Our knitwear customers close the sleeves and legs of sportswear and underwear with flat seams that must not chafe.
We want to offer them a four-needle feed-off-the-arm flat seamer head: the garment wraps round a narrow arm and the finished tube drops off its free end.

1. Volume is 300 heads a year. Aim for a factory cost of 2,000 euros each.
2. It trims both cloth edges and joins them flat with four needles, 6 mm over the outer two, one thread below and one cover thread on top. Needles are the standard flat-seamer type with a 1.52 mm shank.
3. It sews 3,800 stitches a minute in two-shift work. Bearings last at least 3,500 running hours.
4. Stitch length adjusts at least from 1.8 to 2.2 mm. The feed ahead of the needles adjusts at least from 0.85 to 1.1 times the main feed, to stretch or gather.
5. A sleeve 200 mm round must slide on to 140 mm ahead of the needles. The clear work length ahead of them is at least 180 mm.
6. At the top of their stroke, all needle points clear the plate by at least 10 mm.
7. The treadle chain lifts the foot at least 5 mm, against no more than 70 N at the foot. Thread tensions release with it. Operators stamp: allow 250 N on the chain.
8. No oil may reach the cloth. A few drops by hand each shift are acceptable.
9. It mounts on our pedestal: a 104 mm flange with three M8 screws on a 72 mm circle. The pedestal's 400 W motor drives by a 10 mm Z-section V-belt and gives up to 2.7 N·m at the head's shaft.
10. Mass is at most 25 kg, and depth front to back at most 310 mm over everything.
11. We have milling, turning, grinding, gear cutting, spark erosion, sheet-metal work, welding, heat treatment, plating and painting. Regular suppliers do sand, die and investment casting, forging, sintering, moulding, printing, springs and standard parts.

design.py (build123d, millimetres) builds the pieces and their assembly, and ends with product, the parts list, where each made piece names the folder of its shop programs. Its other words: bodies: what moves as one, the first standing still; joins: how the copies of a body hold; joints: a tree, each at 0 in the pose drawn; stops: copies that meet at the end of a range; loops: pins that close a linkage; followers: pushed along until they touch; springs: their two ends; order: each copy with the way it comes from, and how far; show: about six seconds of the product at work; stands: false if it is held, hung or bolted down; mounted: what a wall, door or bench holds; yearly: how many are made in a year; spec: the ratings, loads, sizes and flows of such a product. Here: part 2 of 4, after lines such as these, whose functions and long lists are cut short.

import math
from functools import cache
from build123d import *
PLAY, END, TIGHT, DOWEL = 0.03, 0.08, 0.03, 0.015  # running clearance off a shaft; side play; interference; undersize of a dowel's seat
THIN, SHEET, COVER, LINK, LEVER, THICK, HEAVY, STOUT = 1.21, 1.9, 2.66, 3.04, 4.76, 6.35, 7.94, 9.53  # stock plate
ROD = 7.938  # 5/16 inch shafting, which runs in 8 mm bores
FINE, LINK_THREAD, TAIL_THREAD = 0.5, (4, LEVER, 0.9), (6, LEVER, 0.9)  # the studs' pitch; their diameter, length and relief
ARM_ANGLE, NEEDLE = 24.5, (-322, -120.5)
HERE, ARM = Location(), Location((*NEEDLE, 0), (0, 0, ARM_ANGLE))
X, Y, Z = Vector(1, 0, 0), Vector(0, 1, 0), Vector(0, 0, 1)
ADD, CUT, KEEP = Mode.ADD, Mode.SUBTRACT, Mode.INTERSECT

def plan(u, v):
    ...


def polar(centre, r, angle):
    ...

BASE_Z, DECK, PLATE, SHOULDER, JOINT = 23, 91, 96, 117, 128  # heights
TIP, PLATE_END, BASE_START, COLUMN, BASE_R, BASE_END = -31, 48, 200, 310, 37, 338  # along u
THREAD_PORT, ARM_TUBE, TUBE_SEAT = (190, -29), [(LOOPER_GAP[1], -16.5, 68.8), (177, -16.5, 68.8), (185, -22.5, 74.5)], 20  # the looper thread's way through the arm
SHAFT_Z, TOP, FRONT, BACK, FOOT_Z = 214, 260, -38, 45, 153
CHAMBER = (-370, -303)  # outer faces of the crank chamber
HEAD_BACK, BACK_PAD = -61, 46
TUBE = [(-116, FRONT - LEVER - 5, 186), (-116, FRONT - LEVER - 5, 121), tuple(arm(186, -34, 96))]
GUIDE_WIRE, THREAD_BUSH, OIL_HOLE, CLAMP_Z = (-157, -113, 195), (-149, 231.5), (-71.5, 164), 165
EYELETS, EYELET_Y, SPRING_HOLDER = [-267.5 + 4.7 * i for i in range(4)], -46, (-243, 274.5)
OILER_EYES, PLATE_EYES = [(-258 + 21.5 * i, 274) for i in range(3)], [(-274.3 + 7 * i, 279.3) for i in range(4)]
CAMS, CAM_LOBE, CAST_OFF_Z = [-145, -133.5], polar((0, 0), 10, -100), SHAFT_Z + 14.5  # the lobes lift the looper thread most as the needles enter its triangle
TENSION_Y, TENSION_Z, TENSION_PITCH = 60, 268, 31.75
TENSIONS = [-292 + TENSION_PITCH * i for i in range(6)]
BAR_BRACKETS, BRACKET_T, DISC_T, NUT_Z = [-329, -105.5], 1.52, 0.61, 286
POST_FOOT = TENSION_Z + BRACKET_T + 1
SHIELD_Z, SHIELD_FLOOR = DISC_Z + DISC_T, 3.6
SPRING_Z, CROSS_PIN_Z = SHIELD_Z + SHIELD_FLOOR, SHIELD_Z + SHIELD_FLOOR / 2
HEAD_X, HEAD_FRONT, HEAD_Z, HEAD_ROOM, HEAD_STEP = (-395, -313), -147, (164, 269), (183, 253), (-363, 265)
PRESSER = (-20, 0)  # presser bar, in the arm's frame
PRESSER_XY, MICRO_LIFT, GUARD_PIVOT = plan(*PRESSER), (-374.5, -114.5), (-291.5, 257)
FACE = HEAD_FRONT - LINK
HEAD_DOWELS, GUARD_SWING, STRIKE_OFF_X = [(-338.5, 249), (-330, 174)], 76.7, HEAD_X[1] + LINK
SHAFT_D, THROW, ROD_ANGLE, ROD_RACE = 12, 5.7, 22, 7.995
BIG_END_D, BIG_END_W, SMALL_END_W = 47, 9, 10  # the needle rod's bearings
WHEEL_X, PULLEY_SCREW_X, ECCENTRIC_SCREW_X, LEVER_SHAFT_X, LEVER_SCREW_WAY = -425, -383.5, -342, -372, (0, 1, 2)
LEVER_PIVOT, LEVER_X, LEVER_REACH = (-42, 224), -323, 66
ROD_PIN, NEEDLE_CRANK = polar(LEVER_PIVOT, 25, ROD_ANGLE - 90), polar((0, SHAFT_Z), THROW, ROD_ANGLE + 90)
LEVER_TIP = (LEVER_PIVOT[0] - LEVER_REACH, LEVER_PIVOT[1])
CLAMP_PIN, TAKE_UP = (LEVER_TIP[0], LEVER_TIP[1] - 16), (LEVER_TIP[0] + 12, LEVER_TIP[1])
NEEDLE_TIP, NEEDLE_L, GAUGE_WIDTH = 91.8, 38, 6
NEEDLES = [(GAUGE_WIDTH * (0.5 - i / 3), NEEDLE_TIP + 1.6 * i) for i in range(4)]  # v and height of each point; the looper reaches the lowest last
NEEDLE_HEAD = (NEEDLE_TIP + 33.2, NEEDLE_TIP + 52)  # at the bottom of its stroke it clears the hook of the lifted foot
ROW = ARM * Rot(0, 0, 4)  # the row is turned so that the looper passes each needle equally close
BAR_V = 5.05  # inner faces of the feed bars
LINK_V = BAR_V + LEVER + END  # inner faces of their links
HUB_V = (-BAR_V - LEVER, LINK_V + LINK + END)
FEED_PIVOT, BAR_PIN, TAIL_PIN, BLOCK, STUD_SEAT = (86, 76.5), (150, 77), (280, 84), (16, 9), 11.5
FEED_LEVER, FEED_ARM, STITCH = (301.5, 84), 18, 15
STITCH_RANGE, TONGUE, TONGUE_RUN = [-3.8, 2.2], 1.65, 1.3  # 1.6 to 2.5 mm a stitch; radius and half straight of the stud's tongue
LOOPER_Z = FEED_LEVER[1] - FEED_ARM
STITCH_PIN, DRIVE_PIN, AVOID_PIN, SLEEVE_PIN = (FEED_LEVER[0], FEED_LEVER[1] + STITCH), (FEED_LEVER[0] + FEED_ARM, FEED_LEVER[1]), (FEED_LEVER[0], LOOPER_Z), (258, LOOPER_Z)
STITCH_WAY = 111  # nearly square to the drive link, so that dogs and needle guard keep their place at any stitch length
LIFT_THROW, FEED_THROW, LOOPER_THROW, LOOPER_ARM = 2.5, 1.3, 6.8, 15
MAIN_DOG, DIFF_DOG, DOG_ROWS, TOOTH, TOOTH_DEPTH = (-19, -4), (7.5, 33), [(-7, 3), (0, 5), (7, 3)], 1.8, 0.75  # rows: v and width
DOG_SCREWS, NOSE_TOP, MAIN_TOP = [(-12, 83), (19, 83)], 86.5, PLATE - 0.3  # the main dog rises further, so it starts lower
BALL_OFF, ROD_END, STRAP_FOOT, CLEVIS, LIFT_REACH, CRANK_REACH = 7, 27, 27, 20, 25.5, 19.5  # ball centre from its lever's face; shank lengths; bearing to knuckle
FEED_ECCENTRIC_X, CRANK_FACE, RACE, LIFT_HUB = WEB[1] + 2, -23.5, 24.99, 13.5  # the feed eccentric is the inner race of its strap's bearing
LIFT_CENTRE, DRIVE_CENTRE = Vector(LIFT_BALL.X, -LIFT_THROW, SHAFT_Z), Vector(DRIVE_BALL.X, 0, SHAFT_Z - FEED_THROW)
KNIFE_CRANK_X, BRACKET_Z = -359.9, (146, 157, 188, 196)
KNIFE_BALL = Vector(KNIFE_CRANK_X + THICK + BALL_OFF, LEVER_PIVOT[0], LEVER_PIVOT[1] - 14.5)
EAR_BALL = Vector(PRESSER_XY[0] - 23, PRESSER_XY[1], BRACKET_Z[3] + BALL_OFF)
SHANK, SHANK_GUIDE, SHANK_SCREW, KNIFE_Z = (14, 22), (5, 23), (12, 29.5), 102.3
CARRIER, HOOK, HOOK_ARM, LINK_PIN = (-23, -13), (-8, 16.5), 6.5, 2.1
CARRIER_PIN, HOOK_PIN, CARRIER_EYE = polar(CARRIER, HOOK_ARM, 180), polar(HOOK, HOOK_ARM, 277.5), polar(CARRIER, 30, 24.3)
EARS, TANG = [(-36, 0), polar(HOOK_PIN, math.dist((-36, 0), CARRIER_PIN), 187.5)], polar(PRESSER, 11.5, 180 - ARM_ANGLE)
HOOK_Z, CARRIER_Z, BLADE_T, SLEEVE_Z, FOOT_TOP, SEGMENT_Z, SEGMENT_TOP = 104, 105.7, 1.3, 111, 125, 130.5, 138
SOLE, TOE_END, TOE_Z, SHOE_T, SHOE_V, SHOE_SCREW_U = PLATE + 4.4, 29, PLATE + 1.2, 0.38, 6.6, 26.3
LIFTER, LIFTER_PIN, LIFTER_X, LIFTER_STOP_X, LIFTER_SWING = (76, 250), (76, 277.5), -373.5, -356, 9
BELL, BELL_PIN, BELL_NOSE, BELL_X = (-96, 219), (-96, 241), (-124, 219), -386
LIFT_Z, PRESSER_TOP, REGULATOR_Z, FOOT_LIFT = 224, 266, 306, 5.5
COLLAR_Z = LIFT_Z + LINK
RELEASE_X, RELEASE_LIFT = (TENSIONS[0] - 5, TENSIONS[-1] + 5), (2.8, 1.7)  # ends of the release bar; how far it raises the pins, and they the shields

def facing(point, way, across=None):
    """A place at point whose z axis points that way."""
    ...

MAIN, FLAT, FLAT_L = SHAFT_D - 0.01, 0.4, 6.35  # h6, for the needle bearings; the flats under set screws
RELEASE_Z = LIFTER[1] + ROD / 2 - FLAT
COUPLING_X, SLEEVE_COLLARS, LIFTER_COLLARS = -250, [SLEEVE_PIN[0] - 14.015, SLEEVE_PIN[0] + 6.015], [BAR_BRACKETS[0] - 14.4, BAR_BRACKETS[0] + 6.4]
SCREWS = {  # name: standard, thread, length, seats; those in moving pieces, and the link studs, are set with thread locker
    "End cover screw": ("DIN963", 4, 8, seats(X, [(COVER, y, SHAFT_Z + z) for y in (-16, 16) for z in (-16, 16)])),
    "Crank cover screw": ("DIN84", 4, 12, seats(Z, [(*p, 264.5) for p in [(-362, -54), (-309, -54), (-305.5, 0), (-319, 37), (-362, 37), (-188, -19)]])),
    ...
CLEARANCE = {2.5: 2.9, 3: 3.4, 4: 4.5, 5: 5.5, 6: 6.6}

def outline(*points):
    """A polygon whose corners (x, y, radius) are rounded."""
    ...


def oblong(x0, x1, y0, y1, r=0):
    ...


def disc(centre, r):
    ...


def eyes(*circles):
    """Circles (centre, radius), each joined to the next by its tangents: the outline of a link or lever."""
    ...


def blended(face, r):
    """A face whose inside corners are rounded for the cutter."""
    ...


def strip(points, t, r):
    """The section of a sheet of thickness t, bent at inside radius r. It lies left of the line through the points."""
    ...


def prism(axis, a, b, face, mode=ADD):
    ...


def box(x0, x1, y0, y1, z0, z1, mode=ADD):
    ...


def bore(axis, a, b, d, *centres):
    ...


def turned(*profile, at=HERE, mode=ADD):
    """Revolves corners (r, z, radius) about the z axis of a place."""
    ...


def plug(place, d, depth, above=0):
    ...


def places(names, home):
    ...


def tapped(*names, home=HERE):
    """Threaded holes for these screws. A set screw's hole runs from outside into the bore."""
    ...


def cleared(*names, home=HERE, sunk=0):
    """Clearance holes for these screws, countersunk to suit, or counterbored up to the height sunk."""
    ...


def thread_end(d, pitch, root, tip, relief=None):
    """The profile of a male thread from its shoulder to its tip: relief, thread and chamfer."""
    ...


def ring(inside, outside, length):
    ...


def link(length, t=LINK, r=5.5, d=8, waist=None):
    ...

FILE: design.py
def make_eyelet_plate():
    with BuildPart() as part:
        prism("y", FRONT - COVER, FRONT, outline((-278.5, 283, 4), (-278.5, 234, 6), (-268, 205, 4), (-277, 205, 4), (-277, 196, 4), (-260, 196, 4), (-249.5, 234, 6), (-249.5, 283, 4)))
        bore("y", FRONT - COVER, FRONT, 4, *PLATE_EYES)
        bore("y", FRONT - COVER, FRONT, 2.5, (-272.5, 200.5))
        cleared("Eyelet block screw", "Eyelet bracket screw")
    return part.part

def make_eyelet_block():
    with BuildPart() as part:
        box(-279.5, -250, -51.7, FRONT - COVER, 236, 247)
        bore("z", 236, 247, 2.4, *[(x, EYELET_Y) for x in EYELETS])
        cleared("Eyelet block screw", sunk=5)
        tapped("Eyelet screw")
    return part.part


def make_eyelet():
    """Wire with a hammered and pierced end; that end is at z = 0."""
    with BuildPart() as part:
        turned((0, -53), (1.15, -53), (1.15, -8.8), (0, -8.8))
        with BuildSketch(Plane.XY.offset(-8.8)):
            Circle(1.15)
        with BuildSketch(Plane.XY.offset(-6)):
            Rectangle(4.5, 0.92)
        loft()
        box(-2.25, 2.25, -0.46, 0.46, -6, 0)
        bore("y", -1, 1, 1.2, (0, -2.5))
    return part.part


def make_eyelet_bracket():
    with BuildPart() as part:
        prism("y", -31.5, -30, outline(*oblong(-278.5, -237, 269, 283, 3)))
        box(-275.5, -253.5, FRONT, -31.5, 271, 277)
        bore("y", -32, -30, 4, *PLATE_EYES)
        tapped("Eyelet bracket screw")
        cleared("Spring holder screw")
    return part.part


def make_spring_holder():
    with BuildPart() as part:
        turned((1.5, 0), (5.75, 0), (5.75, 11.5), (4.75, 12.5), (2.5, 12.5), (2.5, 9), (1.5, 9))
    return part.part


def make_end_cover():
    with BuildPart() as part:
        prism("x", 0, COVER, disc((0, SHAFT_Z), 27.5))
        cleared("End cover screw")
    return part.part


def make_tube_support():
    with BuildPart() as part:
        prism("y", FRONT - LEVER, FRONT, outline((-122, 159, 2), (-90, 159, 9), (-90, 230, 4), (-102, 230, 4), (-102, 171, 2), (-122, 171, 2)))
        cleared("Support screw")
        tapped("Tube clamp screw")
    return part.part


def make_tube_clamp():
    """A slit collar; its screw draws it shut against the support."""
    (x, y), back, low = TUBE[0][:2], FRONT - LEVER, CLAMP_Z - HEAVY / 2
    with BuildPart() as part:
        prism("z", low, low + HEAVY, outline(*oblong(x - 5, x + 13, back - 10, back, 1)[1:3], (x - 5, back, 4.9), (x - 5, back - 10, 4.9)))
        bore("z", low, low + HEAVY, 6.35, (x, y))
        box(x, x + 13, y - 0.85, y + 0.85, low, low + HEAVY, CUT)
        cleared("Tube clamp screw")
    return part.part


def bent_rod(points, radius, d, wall=None):
    with BuildPart() as part:
        with BuildLine() as path:
            FilletPolyline(*points, radius=radius)
        with BuildSketch(Plane(points[0], z_dir=Vector(points[1]) - Vector(points[0]))):
            Circle(d / 2)
            if wall:
                Circle(d / 2 - wall, mode=CUT)
        sweep(path=path.line)
    return part.part


def make_thread_tube():
    return bent_rod(TUBE, 13, 6.35, 0.8)


def make_arm_tube():
    """A threading wire, pushed in at the looper, comes out at the port in the arm's side."""
    return bent_rod(ARM_TUBE, 8, 3, 0.4)


def make_cast_off():
    """The looper thread runs through its three fingers, and the cams lift it between them."""
    x0, x1, back = CAMS[0] - 4.3, CAMS[1] + THICK + 4.3, BACK - 7
    with BuildPart() as part:
        prism("z", CAST_OFF_Z - THICK / 2, CAST_OFF_Z + THICK / 2, outline(*oblong(x0, x1, -3.5, back, 1)) - [outline(*oblong(x - 1, x + THICK + 1, -10, 23, 3.3)) for x in CAMS])
        bore("x", x0, x1, 3, (0, CAST_OFF_Z))
        tapped("Cast-off screw")
    return part.part


WIRE = [(GUIDE_WIRE[i], FRONT + y, GUIDE_WIRE[2]) for i, y in [(0, 4), (0, -7), (1, -7), (1, 4)]]


def make_guide_wire():
    return bent_rod(WIRE, 3, 2)


def make_thread_bush():
    with BuildPart() as part:
        turned((1.5, -6), (3.51, -6), (3.51, 0), (3.9, 0), (3.9, 0.8), (2.2, 0.8), (1.5, 0.1))
    return part.part


# Tensions

def make_tension_bar():
    with BuildPart() as part:
        box(BAR_BRACKETS[0] - 8, BAR_BRACKETS[1] + 8, TENSION_Y - 8, TENSION_Y + 8, TENSION_Z - THICK, TENSION_Z)
        bore("z", 260, 270, 5, *[(x, TENSION_Y) for x in TENSIONS], (BAR_BRACKETS[1] - 10, TENSION_Y))
        bore("z", 260, 270, 2.5 - DOWEL, (TENSIONS[0] - 21, TENSION_Y))
        cleared("Tension bar screw")
    return part.part


def make_bar_bracket():
    home = Pos(BAR_BRACKETS[0], 0, 0)
    with BuildPart() as part:
        prism("x", -6.35, 6.35, outline((BACK_PAD, 220), (BACK_PAD + 8, 220), (BACK_PAD + 8, 242, 1), (83, 242, 3), (83, TENSION_Z - THICK), (BACK_PAD, TENSION_Z - THICK)))
        bore("x", -7, 7, 8, LIFTER)
        cleared("Bar bracket screw", home=home)
        tapped("Tension bar screw", home=home)
    return part.part


def make_tension_bracket():
    """It stands under two posts; the origin is between them."""
    t, half, posts = BRACKET_T, 23, (-TENSION_PITCH / 2, TENSION_PITCH / 2)
    with BuildPart() as part:
        prism("x", -half, half, strip([(-9, 0), (21, 0), (21, 53), (12, 53)], t, 2))
        fillet([e for e in part.edges().filter_by(Axis.Z) if e.length < 2], 3)
        bore("z", 0, t, 5.5, *[(x, 0) for x in posts])
        bore("z", 53 - t, 53, 1.6, *[(x, 14.6) for x in posts])
        bore("y", 18, 22, 1.6, *[(x, z) for x in posts for z in (9, 22)])
    return part.part


def make_tension_post():
    """The release pin slides in its foot, and the shield's cross pin rises in its cross hole."""
    window = CROSS_PIN_Z - POST_FOOT + 0.85
    with BuildPart() as part:
        turned((0, -8.5), *thread_end(5, 0.8, 0, -8.5)[::-1], (3.175, 0), (3.175, 16), *thread_end(6, 1, 16, 36)[:3], (3, 36, 2), (0, 36))
        box(-4, 4, -0.6, 0.6, 34, 36, CUT)
        bore("y", -4, 4, 3.9, (0, window))
        bore("z", -8.5, window, 2.1, (0, 0))
    return part.part


DISC_LINE = [(3.3, 0), (11.5, 0), (15, 0.8)]  # the face that the thread runs on


def make_tension_disc():
    with BuildPart() as part:
        add(Solid.revolve(Plane.XZ * strip(DISC_LINE, DISC_T, 2), 360, Axis.Z))
        prism("z", 0, 2, disc((0, 0), DISC_LINE[-1][0] - 0.2), KEEP)
    return part.part


def make_spring_shield():
    with BuildPart() as part:
        turned((3.3, 0), (9, 0), (9, 0.5), (10.7, 0.5), (10.7, 17), (10, 17), (10, SHIELD_FLOOR + 1), (7.5, SHIELD_FLOOR + 1), (7.5, SHIELD_FLOOR), (3.3, SHIELD_FLOOR))
        bore("y", -9.5, 11, 2 - DOWEL, (0, CROSS_PIN_Z - SHIELD_Z))
    return part.part


def make_release_bar():
    """It tips with the lifter shaft, and its pins lift the springs off the discs."""
    with BuildPart() as part:
        prism("z", RELEASE_Z, RELEASE_Z + SHEET, outline(*oblong(*RELEASE_X, TENSION_Y - 3.5, LIFTER[0] + 4.5, 2)))
        cleared("Release bar screw")
    return part.part


def tension_nut_blank():
    with BuildPart() as part:
        turned((0, 4), (4.9, 4), (5.1, 10), (7.2, 10), (7.4, 0), (9.15, 0), (9.2, 3.2), (9.85, 3.2), (9.55, 21), (7.3, 21), (7.1, 12.5), (5.1, 12.5), (5, 16), (2.5, 16), (2.3, 5.8), (0, 5.8))
        flute = Solid.make_cone(1.9, 2.05, 18, Plane((10.9, 0, 3.2), z_dir=(-0.02, 0, 1)))
        add([Rot(0, 0, 36 * i + 18) * Pos(0, 0, -0.1) * flute for i in range(10)], mode=CUT)
    return part.part


def make_tension_nut():
    with BuildPart() as part:
        add(tension_nut_blank())
        bore("z", 0, 21, 6, (0, 0))
    return part.part


TENSION_SPRING = dict(wire=0.8, outer=13, fitted_length=NUT_Z + 10 - SPRING_Z)
PRESSER_SPRING = dict(wire=1.1, outer=7.5, fitted_length=REGULATOR_Z - PRESSER_TOP)
KNIFE_SPRING = dict(wire=0.9, outer=8.4, fitted_length=130 - (KNIFE_Z + THIN + HEAVY))


def coil(wire, outer, fitted_length):
    return ring(outer - 2 * wire, outer, fitted_length)


def make_tension_spring():
    return coil(**TENSION_SPRING)


def make_presser_spring():
    return coil(**PRESSER_SPRING)


def make_knife_spring():
    return coil(**KNIFE_SPRING)


# Head covers and guards

def make_face_plate():
    with BuildPart() as part:
        x0, x1, low = HEAD_X[0] - 0.5, HEAD_X[1], HEAD_Z[0]
        prism("y", FACE, HEAD_FRONT, outline((x0, 178, 15), (-372, 178, 4), (-372, low), (-355, low), (-355, 197.5, 2), (-326.2, 197.5, 2), (-326.2, low), (x1, low), (x1, HEAD_Z[1]), (HEAD_STEP[0], HEAD_Z[1], 2), (HEAD_STEP[0] - 2, HEAD_STEP[1], 2), (x0, HEAD_STEP[1], 12)))
        cleared("Face screw", "Guard bracket screw")
    return part.part


def make_head_side_plate():
    with BuildPart() as part:
        prism("x", HEAD_X[1], HEAD_X[1] + LINK, outline((FACE, HEAD_Z[0]), (-122, HEAD_Z[0]), (-112, 178, 3), (-85.5, 178), (-85.5, HEAD_Z[1]), (FACE, HEAD_Z[1])))
        prism("x", -320, -300, eyes(((TAKE_UP[0] + 0.7, TAKE_UP[1] - 12), 4), ((TAKE_UP[0] + 0.7, TAKE_UP[1] + 14), 4)), CUT)
        cleared("Head side screw")
        tapped("Strike-off screw")
    return part.part


def make_strike_off():
    """The needle threads come in through its upright, go up to the take-up pin and down through its foot; the rearmost eye there is the cover thread's."""
    with BuildPart() as part:
        prism("x", STRIKE_OFF_X, STRIKE_OFF_X + THICK, outline((-126.5, 186, 1.5), (-85.5, 186, 1.5), (-85.5, 226.5, 1.5), (-90, 226.5, 1.5), (-90, 194, 2), (-126.5, 194, 1.5)))
        bore("y", -91, -83, 1.5, *[(STRIKE_OFF_X + x, z) for x in (1.8, 4.5) for z in (221, 223.7)])
        bore("z", 185, 195, 1.5, *[(STRIKE_OFF_X + 4.5, -107.3 + 2.7 * i) for i in range(5)])
        cleared("Strike-off screw")
    return part.part


CAP_Z = HEAD_Z[1] + 3.5  # top of the guard bracket's shelf


def make_guard_bracket():
    """The corner above its eye stops the open guard."""
    x, z = GUARD_PIVOT
    with BuildPart() as part:
        prism("z", 255.5, 268.5, strip([(-284, -117), (-300.5, -117), (-306, FACE - SHEET), (-363, FACE - SHEET)][::-1], SHEET, SHEET))
        prism("x", NEEDLE[0] - 9.5, NEEDLE[0] + 9.5, strip([(NEEDLE[1], CAP_Z), (FACE - SHEET, CAP_Z), (FACE - SHEET, 268)], SHEET, SHEET))
        prism("z", CAP_Z - SHEET, CAP_Z, disc(NEEDLE, 9.5))
        fillet([e for e in part.edges().filter_by(Axis.Y) if e.center().X < -362], 5)
        box(x - 3, -280, -118, -114, 250, 270, CUT)
        prism("y", -117, -117 + SHEET, disc(GUARD_PIVOT, 6) + outline((x - 3, z), polar(GUARD_PIVOT, 6, 45), (x - 3, 268.5)))
        bore("z", CAP_Z - SHEET, CAP_Z, 11, NEEDLE)
        cleared("Guard bracket screw", "Guard screw")
    return part.part


def make_needle_bar_cap():
    """It is welded into the guard bracket, and comes off with it."""
    with BuildPart() as part:
        turned((4, -SHEET), (5.45, -SHEET), (5.45, 0), (8.3, 0), (8.3, 50), (6.3, 52), (1, 52), (1, 34), (4, 34))
    return part.part

def make_take_up_guard():
    """It swings up on its screw for threading; a wave washer holds it."""
    outer, front, wall, roof = -278, -136, 3, 248.5
    with BuildPart() as part:
        prism("y", front, -54, outline((STRIKE_OFF_X, 181), (-291, 175), (-287, 175, 2), (outer, 200, 8), (outer, 264), (-298, 264, 5), (-298, roof), (STRIKE_OFF_X, roof)))
        prism("z", 170, 270, outline((-310, front), (outer, front, 6), (outer, -50), (-310, -50)), KEEP)
        prism("x", -310, -270, outline((front - 1, 170), (-54, 170), (-54, 234.5), (-70, 250, 3), (-82.5, 250, 2), (-97.5, 264, 2), (-120, 264), (-120, roof), (front - 1, roof)), KEEP)
        prism("y", front + wall, -50, outline((-311, 170), (-292, 170), (outer - wall, 200.5, 5), (outer - wall, roof - wall), (-311, roof - wall)), CUT)
        box(-311, outer - wall, -117, -50, 240, 270, CUT)
        for i in range(5):
            prism("x", -290, -270, eyes(((-122.7 + 14.7 * i, 188), 4), ((-122.7 + 14.7 * i, 238), 4)), CUT)
        prism("y", front, front + wall, eyes(((-297, 185), 4.2), ((-297, 237), 4.2)), CUT)
        cleared("Guard screw")
    return part.part

def make_chip_guard():
    top = HEAD_Z[0]
    with BuildPart() as part:
        prism("z", 116, top - 2.5, strip([(8.5, -8.6), (20, -4), (26, 7), (26, 43)], THIN, THIN))
        fillet(part.edges().group_by(Axis.Y)[-1].sort_by(Axis.Z)[0], 10)
        prism("z", 147, 157, strip([(3.5, -26), (6, -9.6), (11, -7.6)], THIN, THIN))
        prism("y", 31, 43, strip([(26, top - 6), (26, top), (8, top)], THIN, THIN))
        cleared("Chip guard screw", home=ARM)
    return part.part


# Drive

def flat_spots(home, *names):
    """Where these set screws bear on a shaft: the side along x, and the place along z."""
    return [(math.copysign(1, seat.position.X), seat.position.Z) for *_, seat in places(names, home) if seat.position.Z > 0]


def flats(d, *spots):
    """Seats (side along x, place along z) for set screws."""
    for side, z in spots:
        box(*sorted((side * (d / 2 - FLAT), side * d)), -d, d, z - FLAT_L / 2, z + FLAT_L / 2, CUT)


CRANK_PLACE, MAIN_PLACE, LEVER_PLACE = facing((WHEEL_X, 0, SHAFT_Z), X, Z), facing((COUPLING_X + 0.5, 0, SHAFT_Z), X, Z), facing((LEVER_SHAFT_X, *LEVER_PIVOT), X, LEVER_SCREW_WAY)
CRANK_FLATS = flat_spots(CRANK_PLACE, "Pulley screw", "Needle eccentric screw", "Coupling screw")[:4]
MAIN_FLATS = flat_spots(MAIN_PLACE, "Coupling screw", "Cam screw", "Lift eccentric screw", "Feed eccentric screw")
LEVER_FLATS = flat_spots(LEVER_PLACE, "Needle lever screw")
SHAFT_PIN = facing((KNIFE_CRANK_X + THICK / 2, *LEVER_PIVOT), LEVER_SCREW_WAY)  # it carries the knife crank's reversing torque


def make_crankshaft():
    """From the handwheel's face at z = 0; a short land carries the ball bearing."""
    with BuildPart() as part:
        turned((0, 0), (MAIN / 2, 0), (MAIN / 2, 49), (6.005, 49), (6.005, 59), (MAIN / 2, 59), (MAIN / 2, 174.5), (0, 174.5))
        flats(MAIN, *CRANK_FLATS)
    return part.part


def make_main_shaft():
    """The taper at its end leads it through the bearings' seals."""
    with BuildPart() as part:
        turned((0, 0), (MAIN / 2, 0), (MAIN / 2, 213.5), (MAIN / 2 - 0.6, 215), (0, 215))
        flats(MAIN, *MAIN_FLATS)
    return part.part


def make_lever_shaft():
    with BuildPart() as part:
        add(ring(0, SHAFT_D - PLAY, 69))
        flats(SHAFT_D - PLAY, *LEVER_FLATS)
        add(plug(LEVER_PLACE.inverse() * SHAFT_PIN, 3 - DOWEL, 7, 7), mode=CUT)
    return part.part


def make_pulley():
    """Handwheel and pulley, grooved for a Z-section V-belt (ISO 4183); the hub's face is at z = 0."""
    with BuildPart() as part:
        turned((6, 0), (9, 0), (9, 1), (14, 1), (14, 14), (30, 14), (30, 17), (19, 20.4), (19, 23.3), (30, 26.7), (30, 36), (33, 38, 2), (33, 49, 4), (6, 49))
        tapped("Pulley screw", home=facing((-376, 0, SHAFT_Z), -X))
    return part.part


def make_bearing_housing():
    """Its spigot is located in the frame's bore."""
    with BuildPart() as part:
        turned((13, -7), (19.99, -7), (19.99, 0), (28.5, 0), (28.5, 6), (15.99, 6), (15.99, -4), (13, -4))
        cleared("Housing screw", home=facing((CHAMBER[0], 0, SHAFT_Z), -X))
    return part.part


def make_bearing_retainer():
    """It shuts the outer ring into the housing."""
    with BuildPart() as part:
        prism("x", CHAMBER[0] - 6 - SHEET, CHAMBER[0] - 6, disc((0, SHAFT_Z), 28.5) - disc((0, SHAFT_Z), 14.6))
        cleared("Housing screw")
    return part.part


def hub(outside, length, screw, home, offset=(0, 0), inside=SHAFT_D):
    """A collar or eccentric along z, with its set screw."""
    with BuildPart() as part:
        prism("z", 0, length, disc(offset, outside / 2))
        bore("z", 0, length, inside, (0, 0))
        tapped(screw, home=home)
    return part.part


def along_shaft(x, centre=(0, SHAFT_Z)):
    """A place on a shaft along x, in which a sketch is (y, z)."""
    return facing((x, *centre), X, Y)


def along_looper(u):
    return ARM * facing((u, 0, LOOPER_Z), X, -Z)


def make_thrust_collar():
    return hub(22, 12, "Thrust collar screw", along_shaft(-366))


def make_collar():
    return hub(16, 8, "Sleeve collar screw", along_looper(SLEEVE_COLLARS[0]), inside=8)


def make_coupling():
    return hub(22, 36, "Coupling screw", along_shaft(COUPLING_X - 18))


def make_needle_eccentric():
    return hub(30.006, 17, "Needle eccentric screw", along_shaft(-346), polar((0, 0), THROW, ROD_ANGLE + 90))


def make_lift_eccentric():
    with BuildPart() as part:
        turned((0, 0), (11.5, 0), (11.5, LIFT_HUB - 3.5), (10.003, LIFT_HUB - 3.5), (10.003, LIFT_HUB + 3.5), (0, LIFT_HUB + 3.5), at=Pos(-LIFT_THROW, 0))
        bore("z", 0, LIFT_HUB + 3.5, SHAFT_D, (0, 0))
        tapped("Lift eccentric screw", home=along_shaft(LIFT_CENTRE.X - LIFT_HUB))
    return part.part


def make_feed_eccentric():
    """Its face is the looper's crank, a quarter turn from the feed."""
    length, home = CRANK_FACE - FEED_ECCENTRIC_X, along_shaft(FEED_ECCENTRIC_X)
    with BuildPart() as part:
        prism("z", 0, length, disc((0, -FEED_THROW), RACE / 2))
        bore("z", 0, 16.5, SHAFT_D, (0, 0))
        tapped("Feed eccentric screw", "Crank screw", home=home)
    return part.part


def make_take_up_cam():
    with BuildPart() as part:
        prism("z", 0, THICK, eyes(((0, 0), 11), (CAM_LOBE, 12)))
        bore("z", 0, THICK, SHAFT_D, (0, 0))
        tapped("Cam screw", home=along_shaft(CAMS[0]))
    return part.part


def stud(shoulder):
    """A slotted shoulder screw with a fine thread, for the links; its shoulder seats at z = 0."""
    (d, length, relief), r, head = LINK_THREAD, 3 - PLAY / 2, 4.5
    with BuildPart() as part:
        turned((0, -length), *thread_end(d, FINE, 0, -length, relief)[::-1], (r, 0), (r, shoulder), (head, shoulder), (head, shoulder + 2), (0, shoulder + 2))
        box(-head, head, -0.6, 0.6, shoulder + 1, shoulder + 2, CUT)
    return part.part


def make_link_stud():
    return stud(LINK + 2 * END)


def make_long_stud():
    return stud(THICK + 2 * END)


def make_rod_stud():
    """Pressed into the needle lever up to z = 0; the rest is the race of the needle rod's small end."""
    head = SMALL_END_W + 0.3
    with BuildPart() as part:
        turned((0, -14), (ROD_RACE / 2, -14), (ROD_RACE / 2, head), (5.5, head), (5.5, head + 1.5), (0, head + 1.5))
    return part.part


def make_tail_pin():
    """It is screwed into the main bar, and carries the lift rod and the differential bar."""
    d, length, relief = TAIL_THREAD
    with BuildPart() as part:
        turned((0, -20), (2.49, -20), (2.49, -length), (d / 2, 0.5 - length), *thread_end(d, FINE, 0, -length, relief)[2::-1], (4.5, 0), (4.5, 2), (0, 2))
        box(-5, 5, -0.6, 0.6, 1, 2, CUT)
    return part.part


def make_stitch_stud():
    """A screw from the front holds it in the feed lever's slot, where its tongue keeps it from turning."""
    shoulder = LINK + 2 * END
    with BuildPart() as part:
        turned((0, 0), (3 - PLAY / 2, 0), (3 - PLAY / 2, shoulder), (4.5, shoulder), (4.5, shoulder + 2), (0, shoulder + 2))
        prism("z", -2, 0, eyes(((-TONGUE_RUN, 0), TONGUE), ((TONGUE_RUN, 0), TONGUE)))
        bore("z", -2, 0, CLEARANCE[3], (0, 0))
        bore("z", 0, shoulder + 2, 3, (0, 0))
    return part.part


def make_ball_spacer():
    return ring(5.2, ROD, BALL_OFF - 4)


def make_crank_spacer():
    return ring(5.2, ROD, BALL_OFF - 3)


def tie_rod(length):
    with BuildPart() as part:
        turned((0, -length / 2), *thread_end(5, 0.8, 15 - length / 2, -length / 2)[::-1], (3.175, 15 - length / 2), (3.175, length / 2 - 15), *thread_end(5, 0.8, length / 2 - 15, length / 2), (0, length / 2))
    return part.part


FEED_ROD, LIFT_ROD, LOOPER_ROD, KNIFE_ROD = 92, 74, 99, 51


def make_feed_rod():
    return tie_rod(FEED_ROD)


def make_lift_rod():
    return tie_rod(LIFT_ROD)


def make_looper_rod():
    return tie_rod(LOOPER_ROD)


def make_knife_rod():
    return tie_rod(KNIFE_ROD)


def make_strap():
    """Its needle bearing rides on the feed eccentric; its foot points to -z."""
    with BuildPart() as part:
        prism("y", -HEAVY, HEAVY, disc((0, 0), 18.5) + outline((-5, -STRAP_FOOT), (5, -STRAP_FOOT), (8, -15), (-8, -15)))
        bore("y", -HEAVY, HEAVY, 32 - TIGHT, (0, 0))
        bore("z", -STRAP_FOOT, -14, 5, (0, 0))
    return part.part


def knuckle_eye(seat, outside, reach):
    """It holds a ball bearing; its tang points to -z and is bushed for a clevis."""
    with BuildPart() as part:
        prism("y", -STOUT / 2, STOUT / 2, disc((0, 0), outside / 2) + outline(*oblong(-2.5, 2.5, -reach - 5.5, 0)))
        bore("y", -5, 5, seat, (0, 0))
        bore("x", -3, 3, 7, (0, -reach))
    return part.part


def make_lift_strap():
    return knuckle_eye(31.99, 37, LIFT_REACH)


def make_crank_eye():
    return knuckle_eye(18.99, 25, CRANK_REACH)


# Needle drive

def make_needle_rod():
    reach = math.dist(NEEDLE_CRANK, ROD_PIN)
    with BuildPart() as part:
        prism("z", 0, STOUT, disc((0, 0), BIG_END_D / 2 + 3.5) + eyes(((0, 0), 14), ((reach, 0), 8.5)))
        bore("z", 0, STOUT, BIG_END_D - 0.01, (0, 0))
        bore("z", 0, STOUT, 12 - TIGHT, (reach, 0))
    return part.part


def make_needle_lever():
    back = LEVER_X - THICK
    with BuildPart() as part:
        prism("x", back, LEVER_X, blended(eyes((LEVER_TIP, 5.5), (polar(LEVER_PIVOT, 28, 180), 7.5), (LEVER_PIVOT, 11.5)) + eyes((LEVER_PIVOT, 11.5), (ROD_PIN, 7.5)), 6))
        prism("x", back, -315 - END, eyes((LEVER_PIVOT, 11), (ROD_PIN, 7)))
        bore("x", back, -310, SHAFT_D, LEVER_PIVOT)
        bore("x", back, LEVER_X, 4, LEVER_TIP, TAKE_UP)
        bore("x", back, -310, 8 - TIGHT, ROD_PIN)
        tapped("Needle lever screw")
    return part.part


def make_take_up_pin():
    """It swings with the needle lever and draws up the four needle threads."""
    with BuildPart() as part:
        turned((0, -5.5), *thread_end(4, 0.7, 0, -5.5)[::-1], (2.5, 0), (2.5, 30.5), (2, 31), (0, 31))
        bore("y", -3, 3, 1.2, *[(0, 17.5 + 3.4 * i) for i in range(4)])
    return part.part


def make_needle_link():
    return link(math.dist(LEVER_TIP, CLAMP_PIN))


def make_needle_clamp():
    (x, y), back = NEEDLE, LEVER_X - THICK
    with BuildPart() as part:
        prism("z", CLAMP_PIN[1] - 5, CLAMP_PIN[1] + 5, outline((back, y - 8, 2), (x + 4.8, y - 8, 2), (x + 4.8, y + 6, 2), (LEVER_X, y + 6, 1.3), (LEVER_X, CLAMP_PIN[0] + 5, 1), (back, CLAMP_PIN[0] + 5, 1)))
        bore("z", 200, 220, 6, NEEDLE)
        bore("x", back, LEVER_X, 4, CLAMP_PIN)
        tapped("Needle clamp screw")
    return part.part


def make_needle_bar():
    with BuildPart() as part:
        turned((0, -5.5), *thread_end(4, 0.7, 0, -5.5)[::-1], (3 - PLAY / 2, 0), (3 - PLAY / 2, 143), (0, 143))
    return part.part


def make_needle_head():
    low, high = NEEDLE_HEAD
    with BuildPart() as part:
        prism("z", low, high, outline(*oblong(-3, 3, -5.5, 5.5, 1)))
        bore("z", high - 7.5, high, 4, (0, 0))
        for v, tip in NEEDLES:
            bore("z", low, tip + NEEDLE_L, 1.55, (0, v))
        tapped("Needle screw", home=ROW)
    return part.part


# Presser foot and lifter

def make_presser_bar():
    with BuildPart() as part:
        turned((0, 111), (3.235, 111), (3.235, SEGMENT_TOP), (ROD / 2, SEGMENT_TOP), (ROD / 2, PRESSER_TOP), (0, PRESSER_TOP))
    return part.part


def make_upper_presser_bush():
    low, seat = HEAD_ROOM[1], HEAD_Z[1]
    with BuildPart() as part:
        turned((4, low), (6.02, low), (6.02, seat), (8.5, seat), (8.5, 295.5), (8, 296), (6, 296), (6, 277), (4, 277))
    return part.part


def make_lower_presser_bush():
    """The knife bracket swings on its ends."""
    low, run, tight = BRACKET_Z[0] - END, 6 - PLAY / 2, 6.02
    with BuildPart() as part:
        turned((4, low - 1.5), (7.5, low - 1.5), (7.5, low), (tight, low), (tight, HEAD_ROOM[0]), (run, HEAD_ROOM[0] + 2), (run, BRACKET_Z[3]), (4, BRACKET_Z[3]))
    return part.part


def make_thrust_ring():
    return ring(12.2, 17, HEAD_Z[0] - BRACKET_Z[1] - END)


def make_regulator():
    with BuildPart() as part:
        turned((4.1, 284), (5.4, 284), (6, 284.6), (6, REGULATOR_Z - 2), (5.3, REGULATOR_Z - 2), (5.3, REGULATOR_Z), (8.5, REGULATOR_Z), (8.5, 314.5), (8, 315), (1.5, 315), (1.5, REGULATOR_Z), (4.1, REGULATOR_Z))
    return part.part


LIFT_EYES = [(PRESSER_XY, 9), (MICRO_LIFT, 6.5), ((BELL_X + 4.5, BELL_NOSE[0]), 4.2)]


def make_presser_collar():
    """Its ear slides on the micro-lift stud, which keeps the foot in line, and backs the lift block out to the bell crank."""
    with BuildPart() as part:
        prism("z", COLLAR_Z, COLLAR_Z + HEAVY, eyes(*LIFT_EYES))
        bore("z", 220, 240, 8, PRESSER_XY)
        bore("z", 220, 240, 6.1, MICRO_LIFT)
        tapped("Presser collar screw")
    return part.part


def make_lift_block():
    """It lies loose under the collar; the bell crank or the micro-lift raises it."""
    with BuildPart() as part:
        prism("z", LIFT_Z, COLLAR_Z, eyes(*LIFT_EYES))
        bore("z", 220, 240, 8.1, PRESSER_XY)
        bore("z", 220, 240, 6.1, MICRO_LIFT)
    return part.part


def make_micro_lift_stud():
    with BuildPart() as part:
        turned((0, LIFT_Z - 3.5), (4.3, LIFT_Z - 3.5), (4.3, LIFT_Z - 0.5), (3, LIFT_Z - 0.5), (3, 270.5), (2.5, 271), (2.5, 280), (0, 280))
    return part.part


def make_lock_nut():
    with BuildPart() as part:
        turned((3, 0), (10.6, 0), (11, 0.4), (11, 4.6), (10.6, 5), (3, 5))
    return part.part


def make_micro_lift_knob():
    with BuildPart() as part:
        turned((2.5, 0), (6.5, 0), (6.5, 5.5), (11, 5.5), (11, 10.1), (10.6, 10.5), (0, 10.5), (0, 9.2), (2.5, 9.2))
        tapped("Knob screw", home=Pos(*MICRO_LIFT, 271))
    return part.part


ARCH = (-12, 10, SOLE, SLEEVE_Z)  # the hook swings in it


def make_foot():
    """Its heel rides on the main dog; its toes are raised for the shoes."""
    with BuildPart() as part:
        prism("z", PLATE, SOLE, outline((-33, -9, 3), (-6, -9, 3), (2, -12, 3), (TOE_END, -12, 2), (TOE_END, -1.3, 1), (3, -1.3, 1.25), (3, -4.6, 1.25), (-1.6, -4.6, 1.25), (-1.6, 4.6, 1.25), (3, 4.6, 1.25), (3, 1.3, 1.25), (TOE_END, 1.3, 1), (TOE_END, 12, 2), (2, 12, 3), (-6, 9, 3), (-33, 9, 3)))
        box(3.5, 31, -13, 13, PLATE, TOE_Z, CUT)
        front = [(-11.5, -5.5, 3.4), (-8, -9, 1), (-2, -9, 1), (-2, -6.2, 0.5), (-7.5, -4, 3.4)]
        prism("z", SOLE, SLEEVE_Z, outline((-27, -9), (-17.5, -9), *front, (-7.5, 9), (-27, 9, 3)))
        prism("y", -10, 10, outline(*oblong(*ARCH, 3.3)), CUT)
        prism("z", SLEEVE_Z, FOOT_TOP, outline((-27, -17, 3.8), (-19.2, -17, 3.8), (-19.2, -10, 3.4), *front, (-7.5, 10.8, 3.4), (-4, 14.5, 2), (-4, 20.5, 3.9), (-12, 20.5, 3.9), (-12, 9, 3.4), (-27, 9, 3)))
        for centre in (HOOK, CARRIER):
            prism("z", FOOT_TOP, SEGMENT_Z - END, disc(centre, 3.6))
        bore("z", 110, FOOT_TOP, 6.5, PRESSER)
        bore("z", SLEEVE_Z, SEGMENT_Z, 4, HOOK, CARRIER)
        add(plug(places(["Foot screw"], ARM)[0][3], 5, 11), mode=CUT)
        tapped("Fixed knife screw", "Shoe screw", home=ARM)
    return part.part


def make_shoe():
    """A spring strip round a toe. It is drawn free, 0.3 below the heel, and yields to the differential dog and to cross seams."""
    front, low = TOE_END + 2, PLATE - 0.3 + SHOE_T
    with BuildPart() as part:
        prism("y", -5, 5, strip([(23.4, SOLE), (front, SOLE), (front, TOE_Z - 0.2), (24, low), (8.5, low), (4, TOE_Z)], SHOE_T, 1.55))
        bore("z", SOLE, SOLE + 1, CLEARANCE[2.5], (SHOE_SCREW_U, 0))
    return part.part


def make_foot_guide():
    top = HEAD_Z[0]
    with BuildPart() as part:
        prism("x", -3 - HEAVY / 2, -3 + HEAVY / 2, outline((-9, 113.5), (-9, top), (-23.5, top), (-23.5, top - 5), (-14.5, top - 5, 1), (-12.5, 113.5)))
        cleared("Foot guide screw", home=ARM)
    return part.part


def make_lifter_lever():
    y, z = LIFTER
    with BuildPart() as part:
        prism("x", LIFTER_X - 12.7, LIFTER_X, outline((y - 9, z - 9, 8), (y + 45, z - 9, 4), (y + 45, z + 1, 4), (y + 7, z + 7, 4), (y + 5.5, z + 47.5, 5.3), (y - 5.5, z + 47.5, 5.3)))
        bore("x", -390, -370, 8, LIFTER)
        bore("x", -390, -370, 4, *[(y, LIFTER_PIN[1] + dz) for dz in (14.5, 0, -7, -14)], (y + 40, z - 4))  # the last takes the treadle chain
        bore("z", z - 9, z + 9.5, 3 - DOWEL, (LIFTER_X - 6.35, y))
    return part.part


def make_lifter_link():
    with BuildPart() as part:
        prism("x", LIFTER_X + END, LIFTER_X + END + LINK, eyes((LIFTER_PIN, 5.5), ((50, 269), 4.5), ((-10, 262), 5), ((-50, 246), 4.5), (BELL_PIN, 5.5)))
        bore("x", -380, -360, 6, LIFTER_PIN, BELL_PIN)
    return part.part

def make_lifter_stop():
    """Two pads on its nose meet the frame, one at each end of the lever's swing."""
    reach = LIFTER[0] - BACK_PAD
    lower = [polar(polar(LIFTER, reach, 180 + LIFTER_SWING), s, 270 + LIFTER_SWING) for s in (18, 24)]
    with BuildPart() as part:
        prism("x", LIFTER_STOP_X - 6.35, LIFTER_STOP_X + 6.35, outline((BACK_PAD, LIFTER[1] + 9.5), (BACK_PAD, LIFTER[1] + 4), (BACK_PAD + 4, LIFTER[1] - 3, 2), *lower, (LIFTER[0] + 8, LIFTER[1] - 9, 5), (LIFTER[0] + 8, LIFTER[1] + 11, 2), (BACK_PAD + 4, LIFTER[1] + 11)))
        bore("x", -365, -345, 8, LIFTER)
        add(plug(SCREWS["Lifter stop screw"][3][0], 5, 11), mode=CUT)
        bore("y", LIFTER[0] - 10, LIFTER[0] + 8, 3 - DOWEL, (LIFTER_STOP_X, LIFTER[1]))
    return part.part


LIFTER_PLACE, LIFTER_STOP_AT = facing((LIFTER_X - 12.7, *LIFTER), X, Z), LIFTER_STOP_X - LIFTER_X + 12.7
LIFTER_FLATS = [(LIFTER_STOP_AT - FLAT_L / 2, LIFTER_STOP_AT + FLAT_L / 2), (RELEASE_X[0] - LIFTER_X + 12, RELEASE_X[1] - LIFTER_X + 13.5)]

def make_lifter_shaft():
    """Cross pins carry the treadle's pull from the lever to the stop."""
    with BuildPart() as part:
        add(ring(0, ROD, 287))
        for ends in LIFTER_FLATS:
            box(ROD / 2 - FLAT, ROD, -ROD, ROD, *ends, CUT)
        bore("x", -5, 5, 3 - DOWEL, (0, 6.35))
        bore("y", -5, 5, 3 - DOWEL, (0, LIFTER_STOP_AT))
        tapped("Release bar screw", home=LIFTER_PLACE)
    return part.part


def make_bell_crank():
    back = BELL_X + END
    with BuildPart() as part:
        prism("x", back, back + THICK, blended(eyes((BELL_NOSE, 5), ((-111, 216), 4.5), (BELL, 6.5), (BELL_PIN, 5.2)), 4.3))
        prism("x", back + THICK, LIFTER_X, disc(BELL_PIN, 5))
        bore("x", back, back + THICK, 6, BELL)
        bore("x", back, LIFTER_X, 4, BELL_PIN)
    return part.part


# Knives and cover thread

def make_knife_crank():
    with BuildPart() as part:
        prism("x", KNIFE_CRANK_X, KNIFE_CRANK_X + THICK, eyes((LEVER_PIVOT, 10), ((KNIFE_BALL.Y, KNIFE_BALL.Z), 5.5)))
        bore("x", -362, -350, SHAFT_D, LEVER_PIVOT)
        add(plug(SHAFT_PIN, 3 - DOWEL, 20, 20), mode=CUT)
        tapped("Knife crank pin")
    return part.part


def make_knife_bracket():
    """It swings about the presser bar, which is its z axis."""
    z0, z1, z2, z3 = BRACKET_Z
    home, half = Pos(*PRESSER_XY), 9.3
    shank, guide, tang, elbow = [(x - PRESSER_XY[0], y - PRESSER_XY[1]) for x, y in (plan(*p) for p in (SHANK, SHANK_GUIDE, TANG, (-12, 17)))]
    web = outline((-half, -25.5, 1), (half, -25.5, 1), (half, half, 9), (-half, half, 9))
    with BuildPart() as part:
        prism("z", z0, z3, web)
        prism("x", -half, half, outline(*oblong(-20.3, 30, z1, z2, 7.4)), CUT)
        prism("z", z2, z3, blended(web + eyes(((0, 0), 9), ((EAR_BALL.X - PRESSER_XY[0], 0), 5.5)), 7.4))
        prism("z", z0, z1, blended(web + eyes((tang, 4), ((0, 0), 9), (elbow, 5), (guide, 5), (shank, 6.5)), 6))
        prism("z", 130, z0, eyes((guide, 4.8), (shank, 6.3)))
        bore("z", z0, z1, 12.1, (0, 0))
        bore("z", z2, z3, 12, (0, 0))
        bore("z", 130, z1, 8, shank)
        bore("z", 130, z1, 5.07, guide)
        bore("z", z0, z1, 3 - DOWEL, tang)
        tapped("Ear screw", home=home)
    return part.part


HOLDER_Z = KNIFE_Z + THIN


def make_knife_holder():
    with BuildPart() as part:
        prism("z", HOLDER_Z, HOLDER_Z + HEAVY, eyes((SHANK_GUIDE, 4.3), (SHANK, 6), (SHANK_SCREW, 4.5), (SHANK_GUIDE, 4.3)))
        bore("z", 100, 115, 6 - DOWEL, SHANK)
        bore("z", 100, 115, 5 - DOWEL, SHANK_GUIDE)
        tapped("Upper knife screw", home=ARM)
    return part.part


UPPER_EDGE, FIXED_EDGE, KNIFE_BEVEL = [(9.4, 0.5), (22.4, 4.4)], [(24, -1), (2.5, -1)], 50


def bevel(edge, z, angle, t):
    """Grinds a bevel that rises from z, leftward of an edge; a negative angle takes the underside."""
    a, b = Vector(*edge[0], z), Vector(*edge[1], z)
    way, rise = (b - a).normalized(), math.copysign(t + 0.1, angle)
    back = Z.cross(way) * (abs(rise) / math.tan(math.radians(abs(angle))))
    extrude(Face(Wire.make_polygon([a, a + back + Z * rise, a - Z.cross(way) * 0.5 + Z * rise, a - Z.cross(way) * 0.5])), amount=(b - a).length, dir=way, mode=CUT)


def make_upper_knife():
    """Its tongue, behind the cut, stays on the fixed knife while the edge opens."""
    with BuildPart() as part:
        prism("z", KNIFE_Z, HOLDER_Z, outline((6.3, -6.7, 1), (8.6, -6.7, 1), (8.6, 3.1, 0.8), (10.4, 3.1, 0.8), (10.4, 0.8), (20.4, 3.8), (20.4, 35, 3), (7, 35, 3), (6.3, 8, 10)))
        bevel(UPPER_EDGE, KNIFE_Z, KNIFE_BEVEL, THIN)
        bore("z", 100, 105, 6.2, SHANK)
        cleared("Upper knife screw", home=ARM)
    return part.part


def make_fixed_knife():
    with BuildPart() as part:
        prism("z", SOLE, KNIFE_Z, outline((23, -1), (4.8, -1), (4.8, -11, 1), (7, -11, 1), (7, -20, 2), (15, -20, 2), (15, -14, 1), (23, -14, 2)))
        bevel(FIXED_EDGE, KNIFE_Z, -KNIFE_BEVEL, SHEET)
        cleared("Fixed knife screw", home=ARM)
    return part.part


SEGMENT_FACE = SEGMENT_Z + LEVER


def make_segment():
    with BuildPart() as part:
        prism("z", SEGMENT_Z, SEGMENT_FACE, eyes((PRESSER, 5), (EARS[0], 2.4), (TANG, 3.2), (EARS[1], 2.4), (PRESSER, 5)) + outline(PRESSER, EARS[1], TANG, EARS[0]))
        prism("z", FOOT_TOP + END, SEGMENT_TOP - END, disc(PRESSER, 5.3))
        bore("z", 120, 140, 6.5, PRESSER)
        bore("z", 120, 140, 3.1, TANG)
        bore("z", 120, 140, LINK_PIN - DOWEL, *EARS)
    return part.part


def make_thread_lever():
    with BuildPart() as part:
        prism("z", 0, LEVER, eyes(((0, 0), 3.6), ((HOOK_ARM, 0), 2.4)))
        bore("z", 0, LEVER, 4, (0, 0))
        bore("z", 0, LEVER, LINK_PIN - DOWEL, (HOOK_ARM, 0))
    return part.part


def make_thread_shaft():
    """Its upper end, at z = 0, is pressed into the lever."""
    with BuildPart() as part:
        turned((0, -30), (2 - PLAY / 2, -30), (2 - PLAY / 2, -LEVER), (2.01, -LEVER), (2.01, 0), (0, 0))
    return part.part


def make_thread_link():
    return link(math.dist(EARS[0], CARRIER_PIN), SHEET, 2.4, LINK_PIN + PLAY)


def make_link_pin():
    with BuildPart() as part:
        turned((0, -4.5), (LINK_PIN / 2, -4.5), (LINK_PIN / 2, SHEET + 2 * END), (1.9, SHEET + 2 * END), (1.9, SHEET + 1.2), (0, SHEET + 1.2))
    return part.part


def make_hook():
    """It reaches forward from behind the needles. When they are down, its barb takes the thread under the carrier's eye; it holds the bight back while the two near needles descend into it."""
    blade = [(3, -40, 0), (28.7, -81.3, 0.85), (28.9, -73, 10), (28.7, -65.3, 0.85), (26.7, -65.3, 0.85), (26.3, -68.9, 0.25), (25.7, -68.9, 0.25), (25.7, -64.5, 1), (30.6, -60, 0.6), (31, -73, 20), (30.7, -85.6, 1), (3, -127, 0)]  # radius, angle, rounding
    with BuildPart() as part:
        prism("z", HOOK_Z, HOOK_Z + BLADE_T, outline(*[(*polar(HOOK, r, a), f) for r, a, f in blade]))
        prism("z", HOOK_Z, SLEEVE_Z - END, eyes((HOOK, 3.7), (polar(HOOK, 2, 135), 3.2)))
        bore("z", 100, 115, 4, HOOK)
        tapped("Hook screw", home=ARM)
    return part.part


def make_carrier():
    """Its eye takes the cover thread across the front of the needles to the hook, and at their top lays it behind the two far ones."""
    with BuildPart() as part:
        prism("z", CARRIER_Z, CARRIER_Z + BLADE_T, outline((-22, -16), (-9, -21.3, 20), (7.5, -18.3, 8), (8.1, -6), (5.1, -6), (5.2, -16.1, 6), (-9, -18.2, 17), (-22, -12)) + eyes(((6.6, -6), 1.5), (CARRIER_EYE, 1.3)))
        prism("z", CARRIER_Z, SLEEVE_Z - END, eyes((CARRIER, 3.7), (polar(CARRIER, 3, 225), 3.2)))
        bore("z", 100, 115, 4, CARRIER)
        bore("z", 100, 115, 1, CARRIER_EYE)
        add(plug(places(["Carrier screw"], ARM)[0][3], 3, 6.5), mode=CUT)
    return part.part


# Feed

BAR_WINDOW = oblong(FEED_PIVOT[0] - BLOCK[0] / 2 - 1.5, FEED_PIVOT[0] + BLOCK[0] / 2 + 4.5, FEED_PIVOT[1] - BLOCK[1] / 2, FEED_PIVOT[1] + BLOCK[1] / 2)


def feed_bar(side, nose, tail, ahead, behind):
    """Ahead and behind are the corners of its lower edge, either side of the pivot."""
    v0, v1 = sorted((side * BAR_V, side * (BAR_V + LEVER)))
    u, z = FEED_PIVOT
    with BuildPart() as part:
        prism("y", v0, v1, outline((nose, 79, 1), *ahead, (u - 14, z - 8.5, 5), (u + 14, z - 8.5, 5), *behind, (272, 78, 5), (tail, 78, 3), (tail, 89.5, 3), (272, 89.5, 5), (262, 87, 10), (nose + 14, 87, 3), (nose + 10, NOSE_TOP), (nose, NOSE_TOP, 1)))
        prism("y", v0, v1, outline(*BAR_WINDOW), CUT)
        bore("y", v0, v1, 4, BAR_PIN)
    return part.part


def make_main_bar():
    """It is deep from its nose to the rocker, since its dog lifts the foot."""
    with BuildPart() as part:
        add(feed_bar(1, MAIN_DOG[0] + 2, TAIL_PIN[0] + 6.5, [], [(208, 72, 3), (216, 80, 3), (262, 80, 10)]))
        bore("y", 0, 12, TAIL_THREAD[0], TAIL_PIN)
        tapped("Main dog screw", "Needle guard screw", home=ARM)
    return part.part


def make_differential_bar():
    """Its waist clears the rocker block when the dial is set to gather."""
    with BuildPart() as part:
        add(feed_bar(-1, DOG_SCREWS[1][0] - 4.5, TAIL_PIN[0] + 8, [(55, 79, 10)], [(120, 72, 10), (BAR_PIN[0] + 6, 72, 6), (180, 81, 10), (262, 81, 10)]))
        prism("y", -12, 0, eyes(((TAIL_PIN[0] - 1.5, TAIL_PIN[1]), 2.6), ((TAIL_PIN[0] + 1.5, TAIL_PIN[1]), 2.6)), CUT)
        cleared("Differential dog screw", home=ARM)
    return part.part


def make_slide_block():
    with BuildPart() as part:
        prism("z", 0, LEVER, outline(*oblong(-BLOCK[0] / 2, BLOCK[0] / 2, -BLOCK[1] / 2 + PLAY, BLOCK[1] / 2 - PLAY, 1)))
        bore("z", 0, LEVER, 6, (0, 0))
    return part.part


def pivot_shaft(head, journal, front, shoulder, end):
    """Along v: its head is pressed into the arm's front wall."""
    with BuildPart() as part:
        turned((0, front), (head / 2 - 0.4, front), ((head + TIGHT) / 2, front + 0.4), ((head + TIGHT) / 2, shoulder), (journal / 2 - PLAY / 2, shoulder), (journal / 2 - PLAY / 2, end), (0, end))
    return part.part


def make_feed_stud():
    with BuildPart() as part:
        add(pivot_shaft(STUD_SEAT, 6, -25.5, -LINK_V, 22))
        box(-6, 6, -0.8, 0.8, -26, -24.3, CUT)
    return part.part


def make_feed_stud_bush():
    return ring(6, STUD_SEAT + TIGHT, 15)


def make_bar_spacer():
    return ring(6.1, 11, 2 * BAR_V - 0.1)


def make_rocker_shaft():
    return pivot_shaft(13, 8, -BASE_R + 1.5, HUB_V[0] - END, BASE_R - 1)


def make_rocker_shaft_bush():
    """Its nose is turned down to clear the drive link."""
    r, length = (13 + TIGHT) / 2, BASE_R - HUB_V[1] - END
    with BuildPart() as part:
        turned((4, 0), (5.5, 0), (5.5, 6), (r, 6), (r, length), (4, length))
    return part.part


def dog_grooves(dog):
    return [dog[0] + TOOTH * (i + 0.6) for i in range(int((dog[1] - dog[0]) / TOOTH))]


def feed_dog(dog, screw, side, top):
    """Its leg is screwed to the bar's side, and a ledge rests on the bar's top."""
    with BuildPart() as part:
        box(*dog, -8.5, 8.5, 90.4, 93.2)
        for v, width in DOG_ROWS:
            box(*dog, v - width / 2, v + width / 2, 93.2, top)
        for u in dog_grooves(dog):
            prism("y", -9, 9, outline((u, top - TOOTH_DEPTH), (u + TOOTH_DEPTH, top), (u - TOOTH_DEPTH, top)), CUT)  # even teeth
        prism("x", screw[0] - 4, screw[0] + 4, outline(*[(side * v, z) for v, z in [(BAR_V - 4, 79.5), (BAR_V, 79.5), (BAR_V, NOSE_TOP), (8.5, NOSE_TOP), (8.5, 90.4), (BAR_V - 4, 90.4)]]))
    return part.part


def make_main_dog():
    with BuildPart() as part:
        add(feed_dog(MAIN_DOG, DOG_SCREWS[0], 1, MAIN_TOP))
        cleared("Main dog screw", home=ARM)
    return part.part


def make_differential_dog():
    with BuildPart() as part:
        add(feed_dog(DIFF_DOG, DOG_SCREWS[1], -1, PLATE))
        tapped("Differential dog screw", home=ARM)
    return part.part


STITCH_SLOT = [polar(STITCH_PIN, s, STITCH_WAY) for s in (STITCH_RANGE[0] - TONGUE_RUN + 0.05, STITCH_RANGE[1] + TONGUE_RUN - 0.05)]


def make_feed_lever():
    """Its slot sets the stitch length; a ball-ended key reaches the screw through the stitch plug."""
    v0, v1 = HUB_V[1] - LEVER, HUB_V[1]
    with BuildPart() as part:
        prism("y", v0, v1, blended(eyes((STITCH_PIN, 7.3), (FEED_LEVER, 6.5), (AVOID_PIN, 5)) + eyes((FEED_LEVER, 6.5), (DRIVE_PIN, 5.5)), 2.6))
        prism("y", HUB_V[0], v1, disc(FEED_LEVER, 7))
        prism("y", v0, v1, eyes(*[(end, TONGUE + 0.05) for end in STITCH_SLOT]), CUT)
        bore("y", -12, 15, 10, FEED_LEVER)
        bore("y", v0, v1, 4, AVOID_PIN)
        bore("y", v0, v1, 5, DRIVE_PIN)
    return part.part
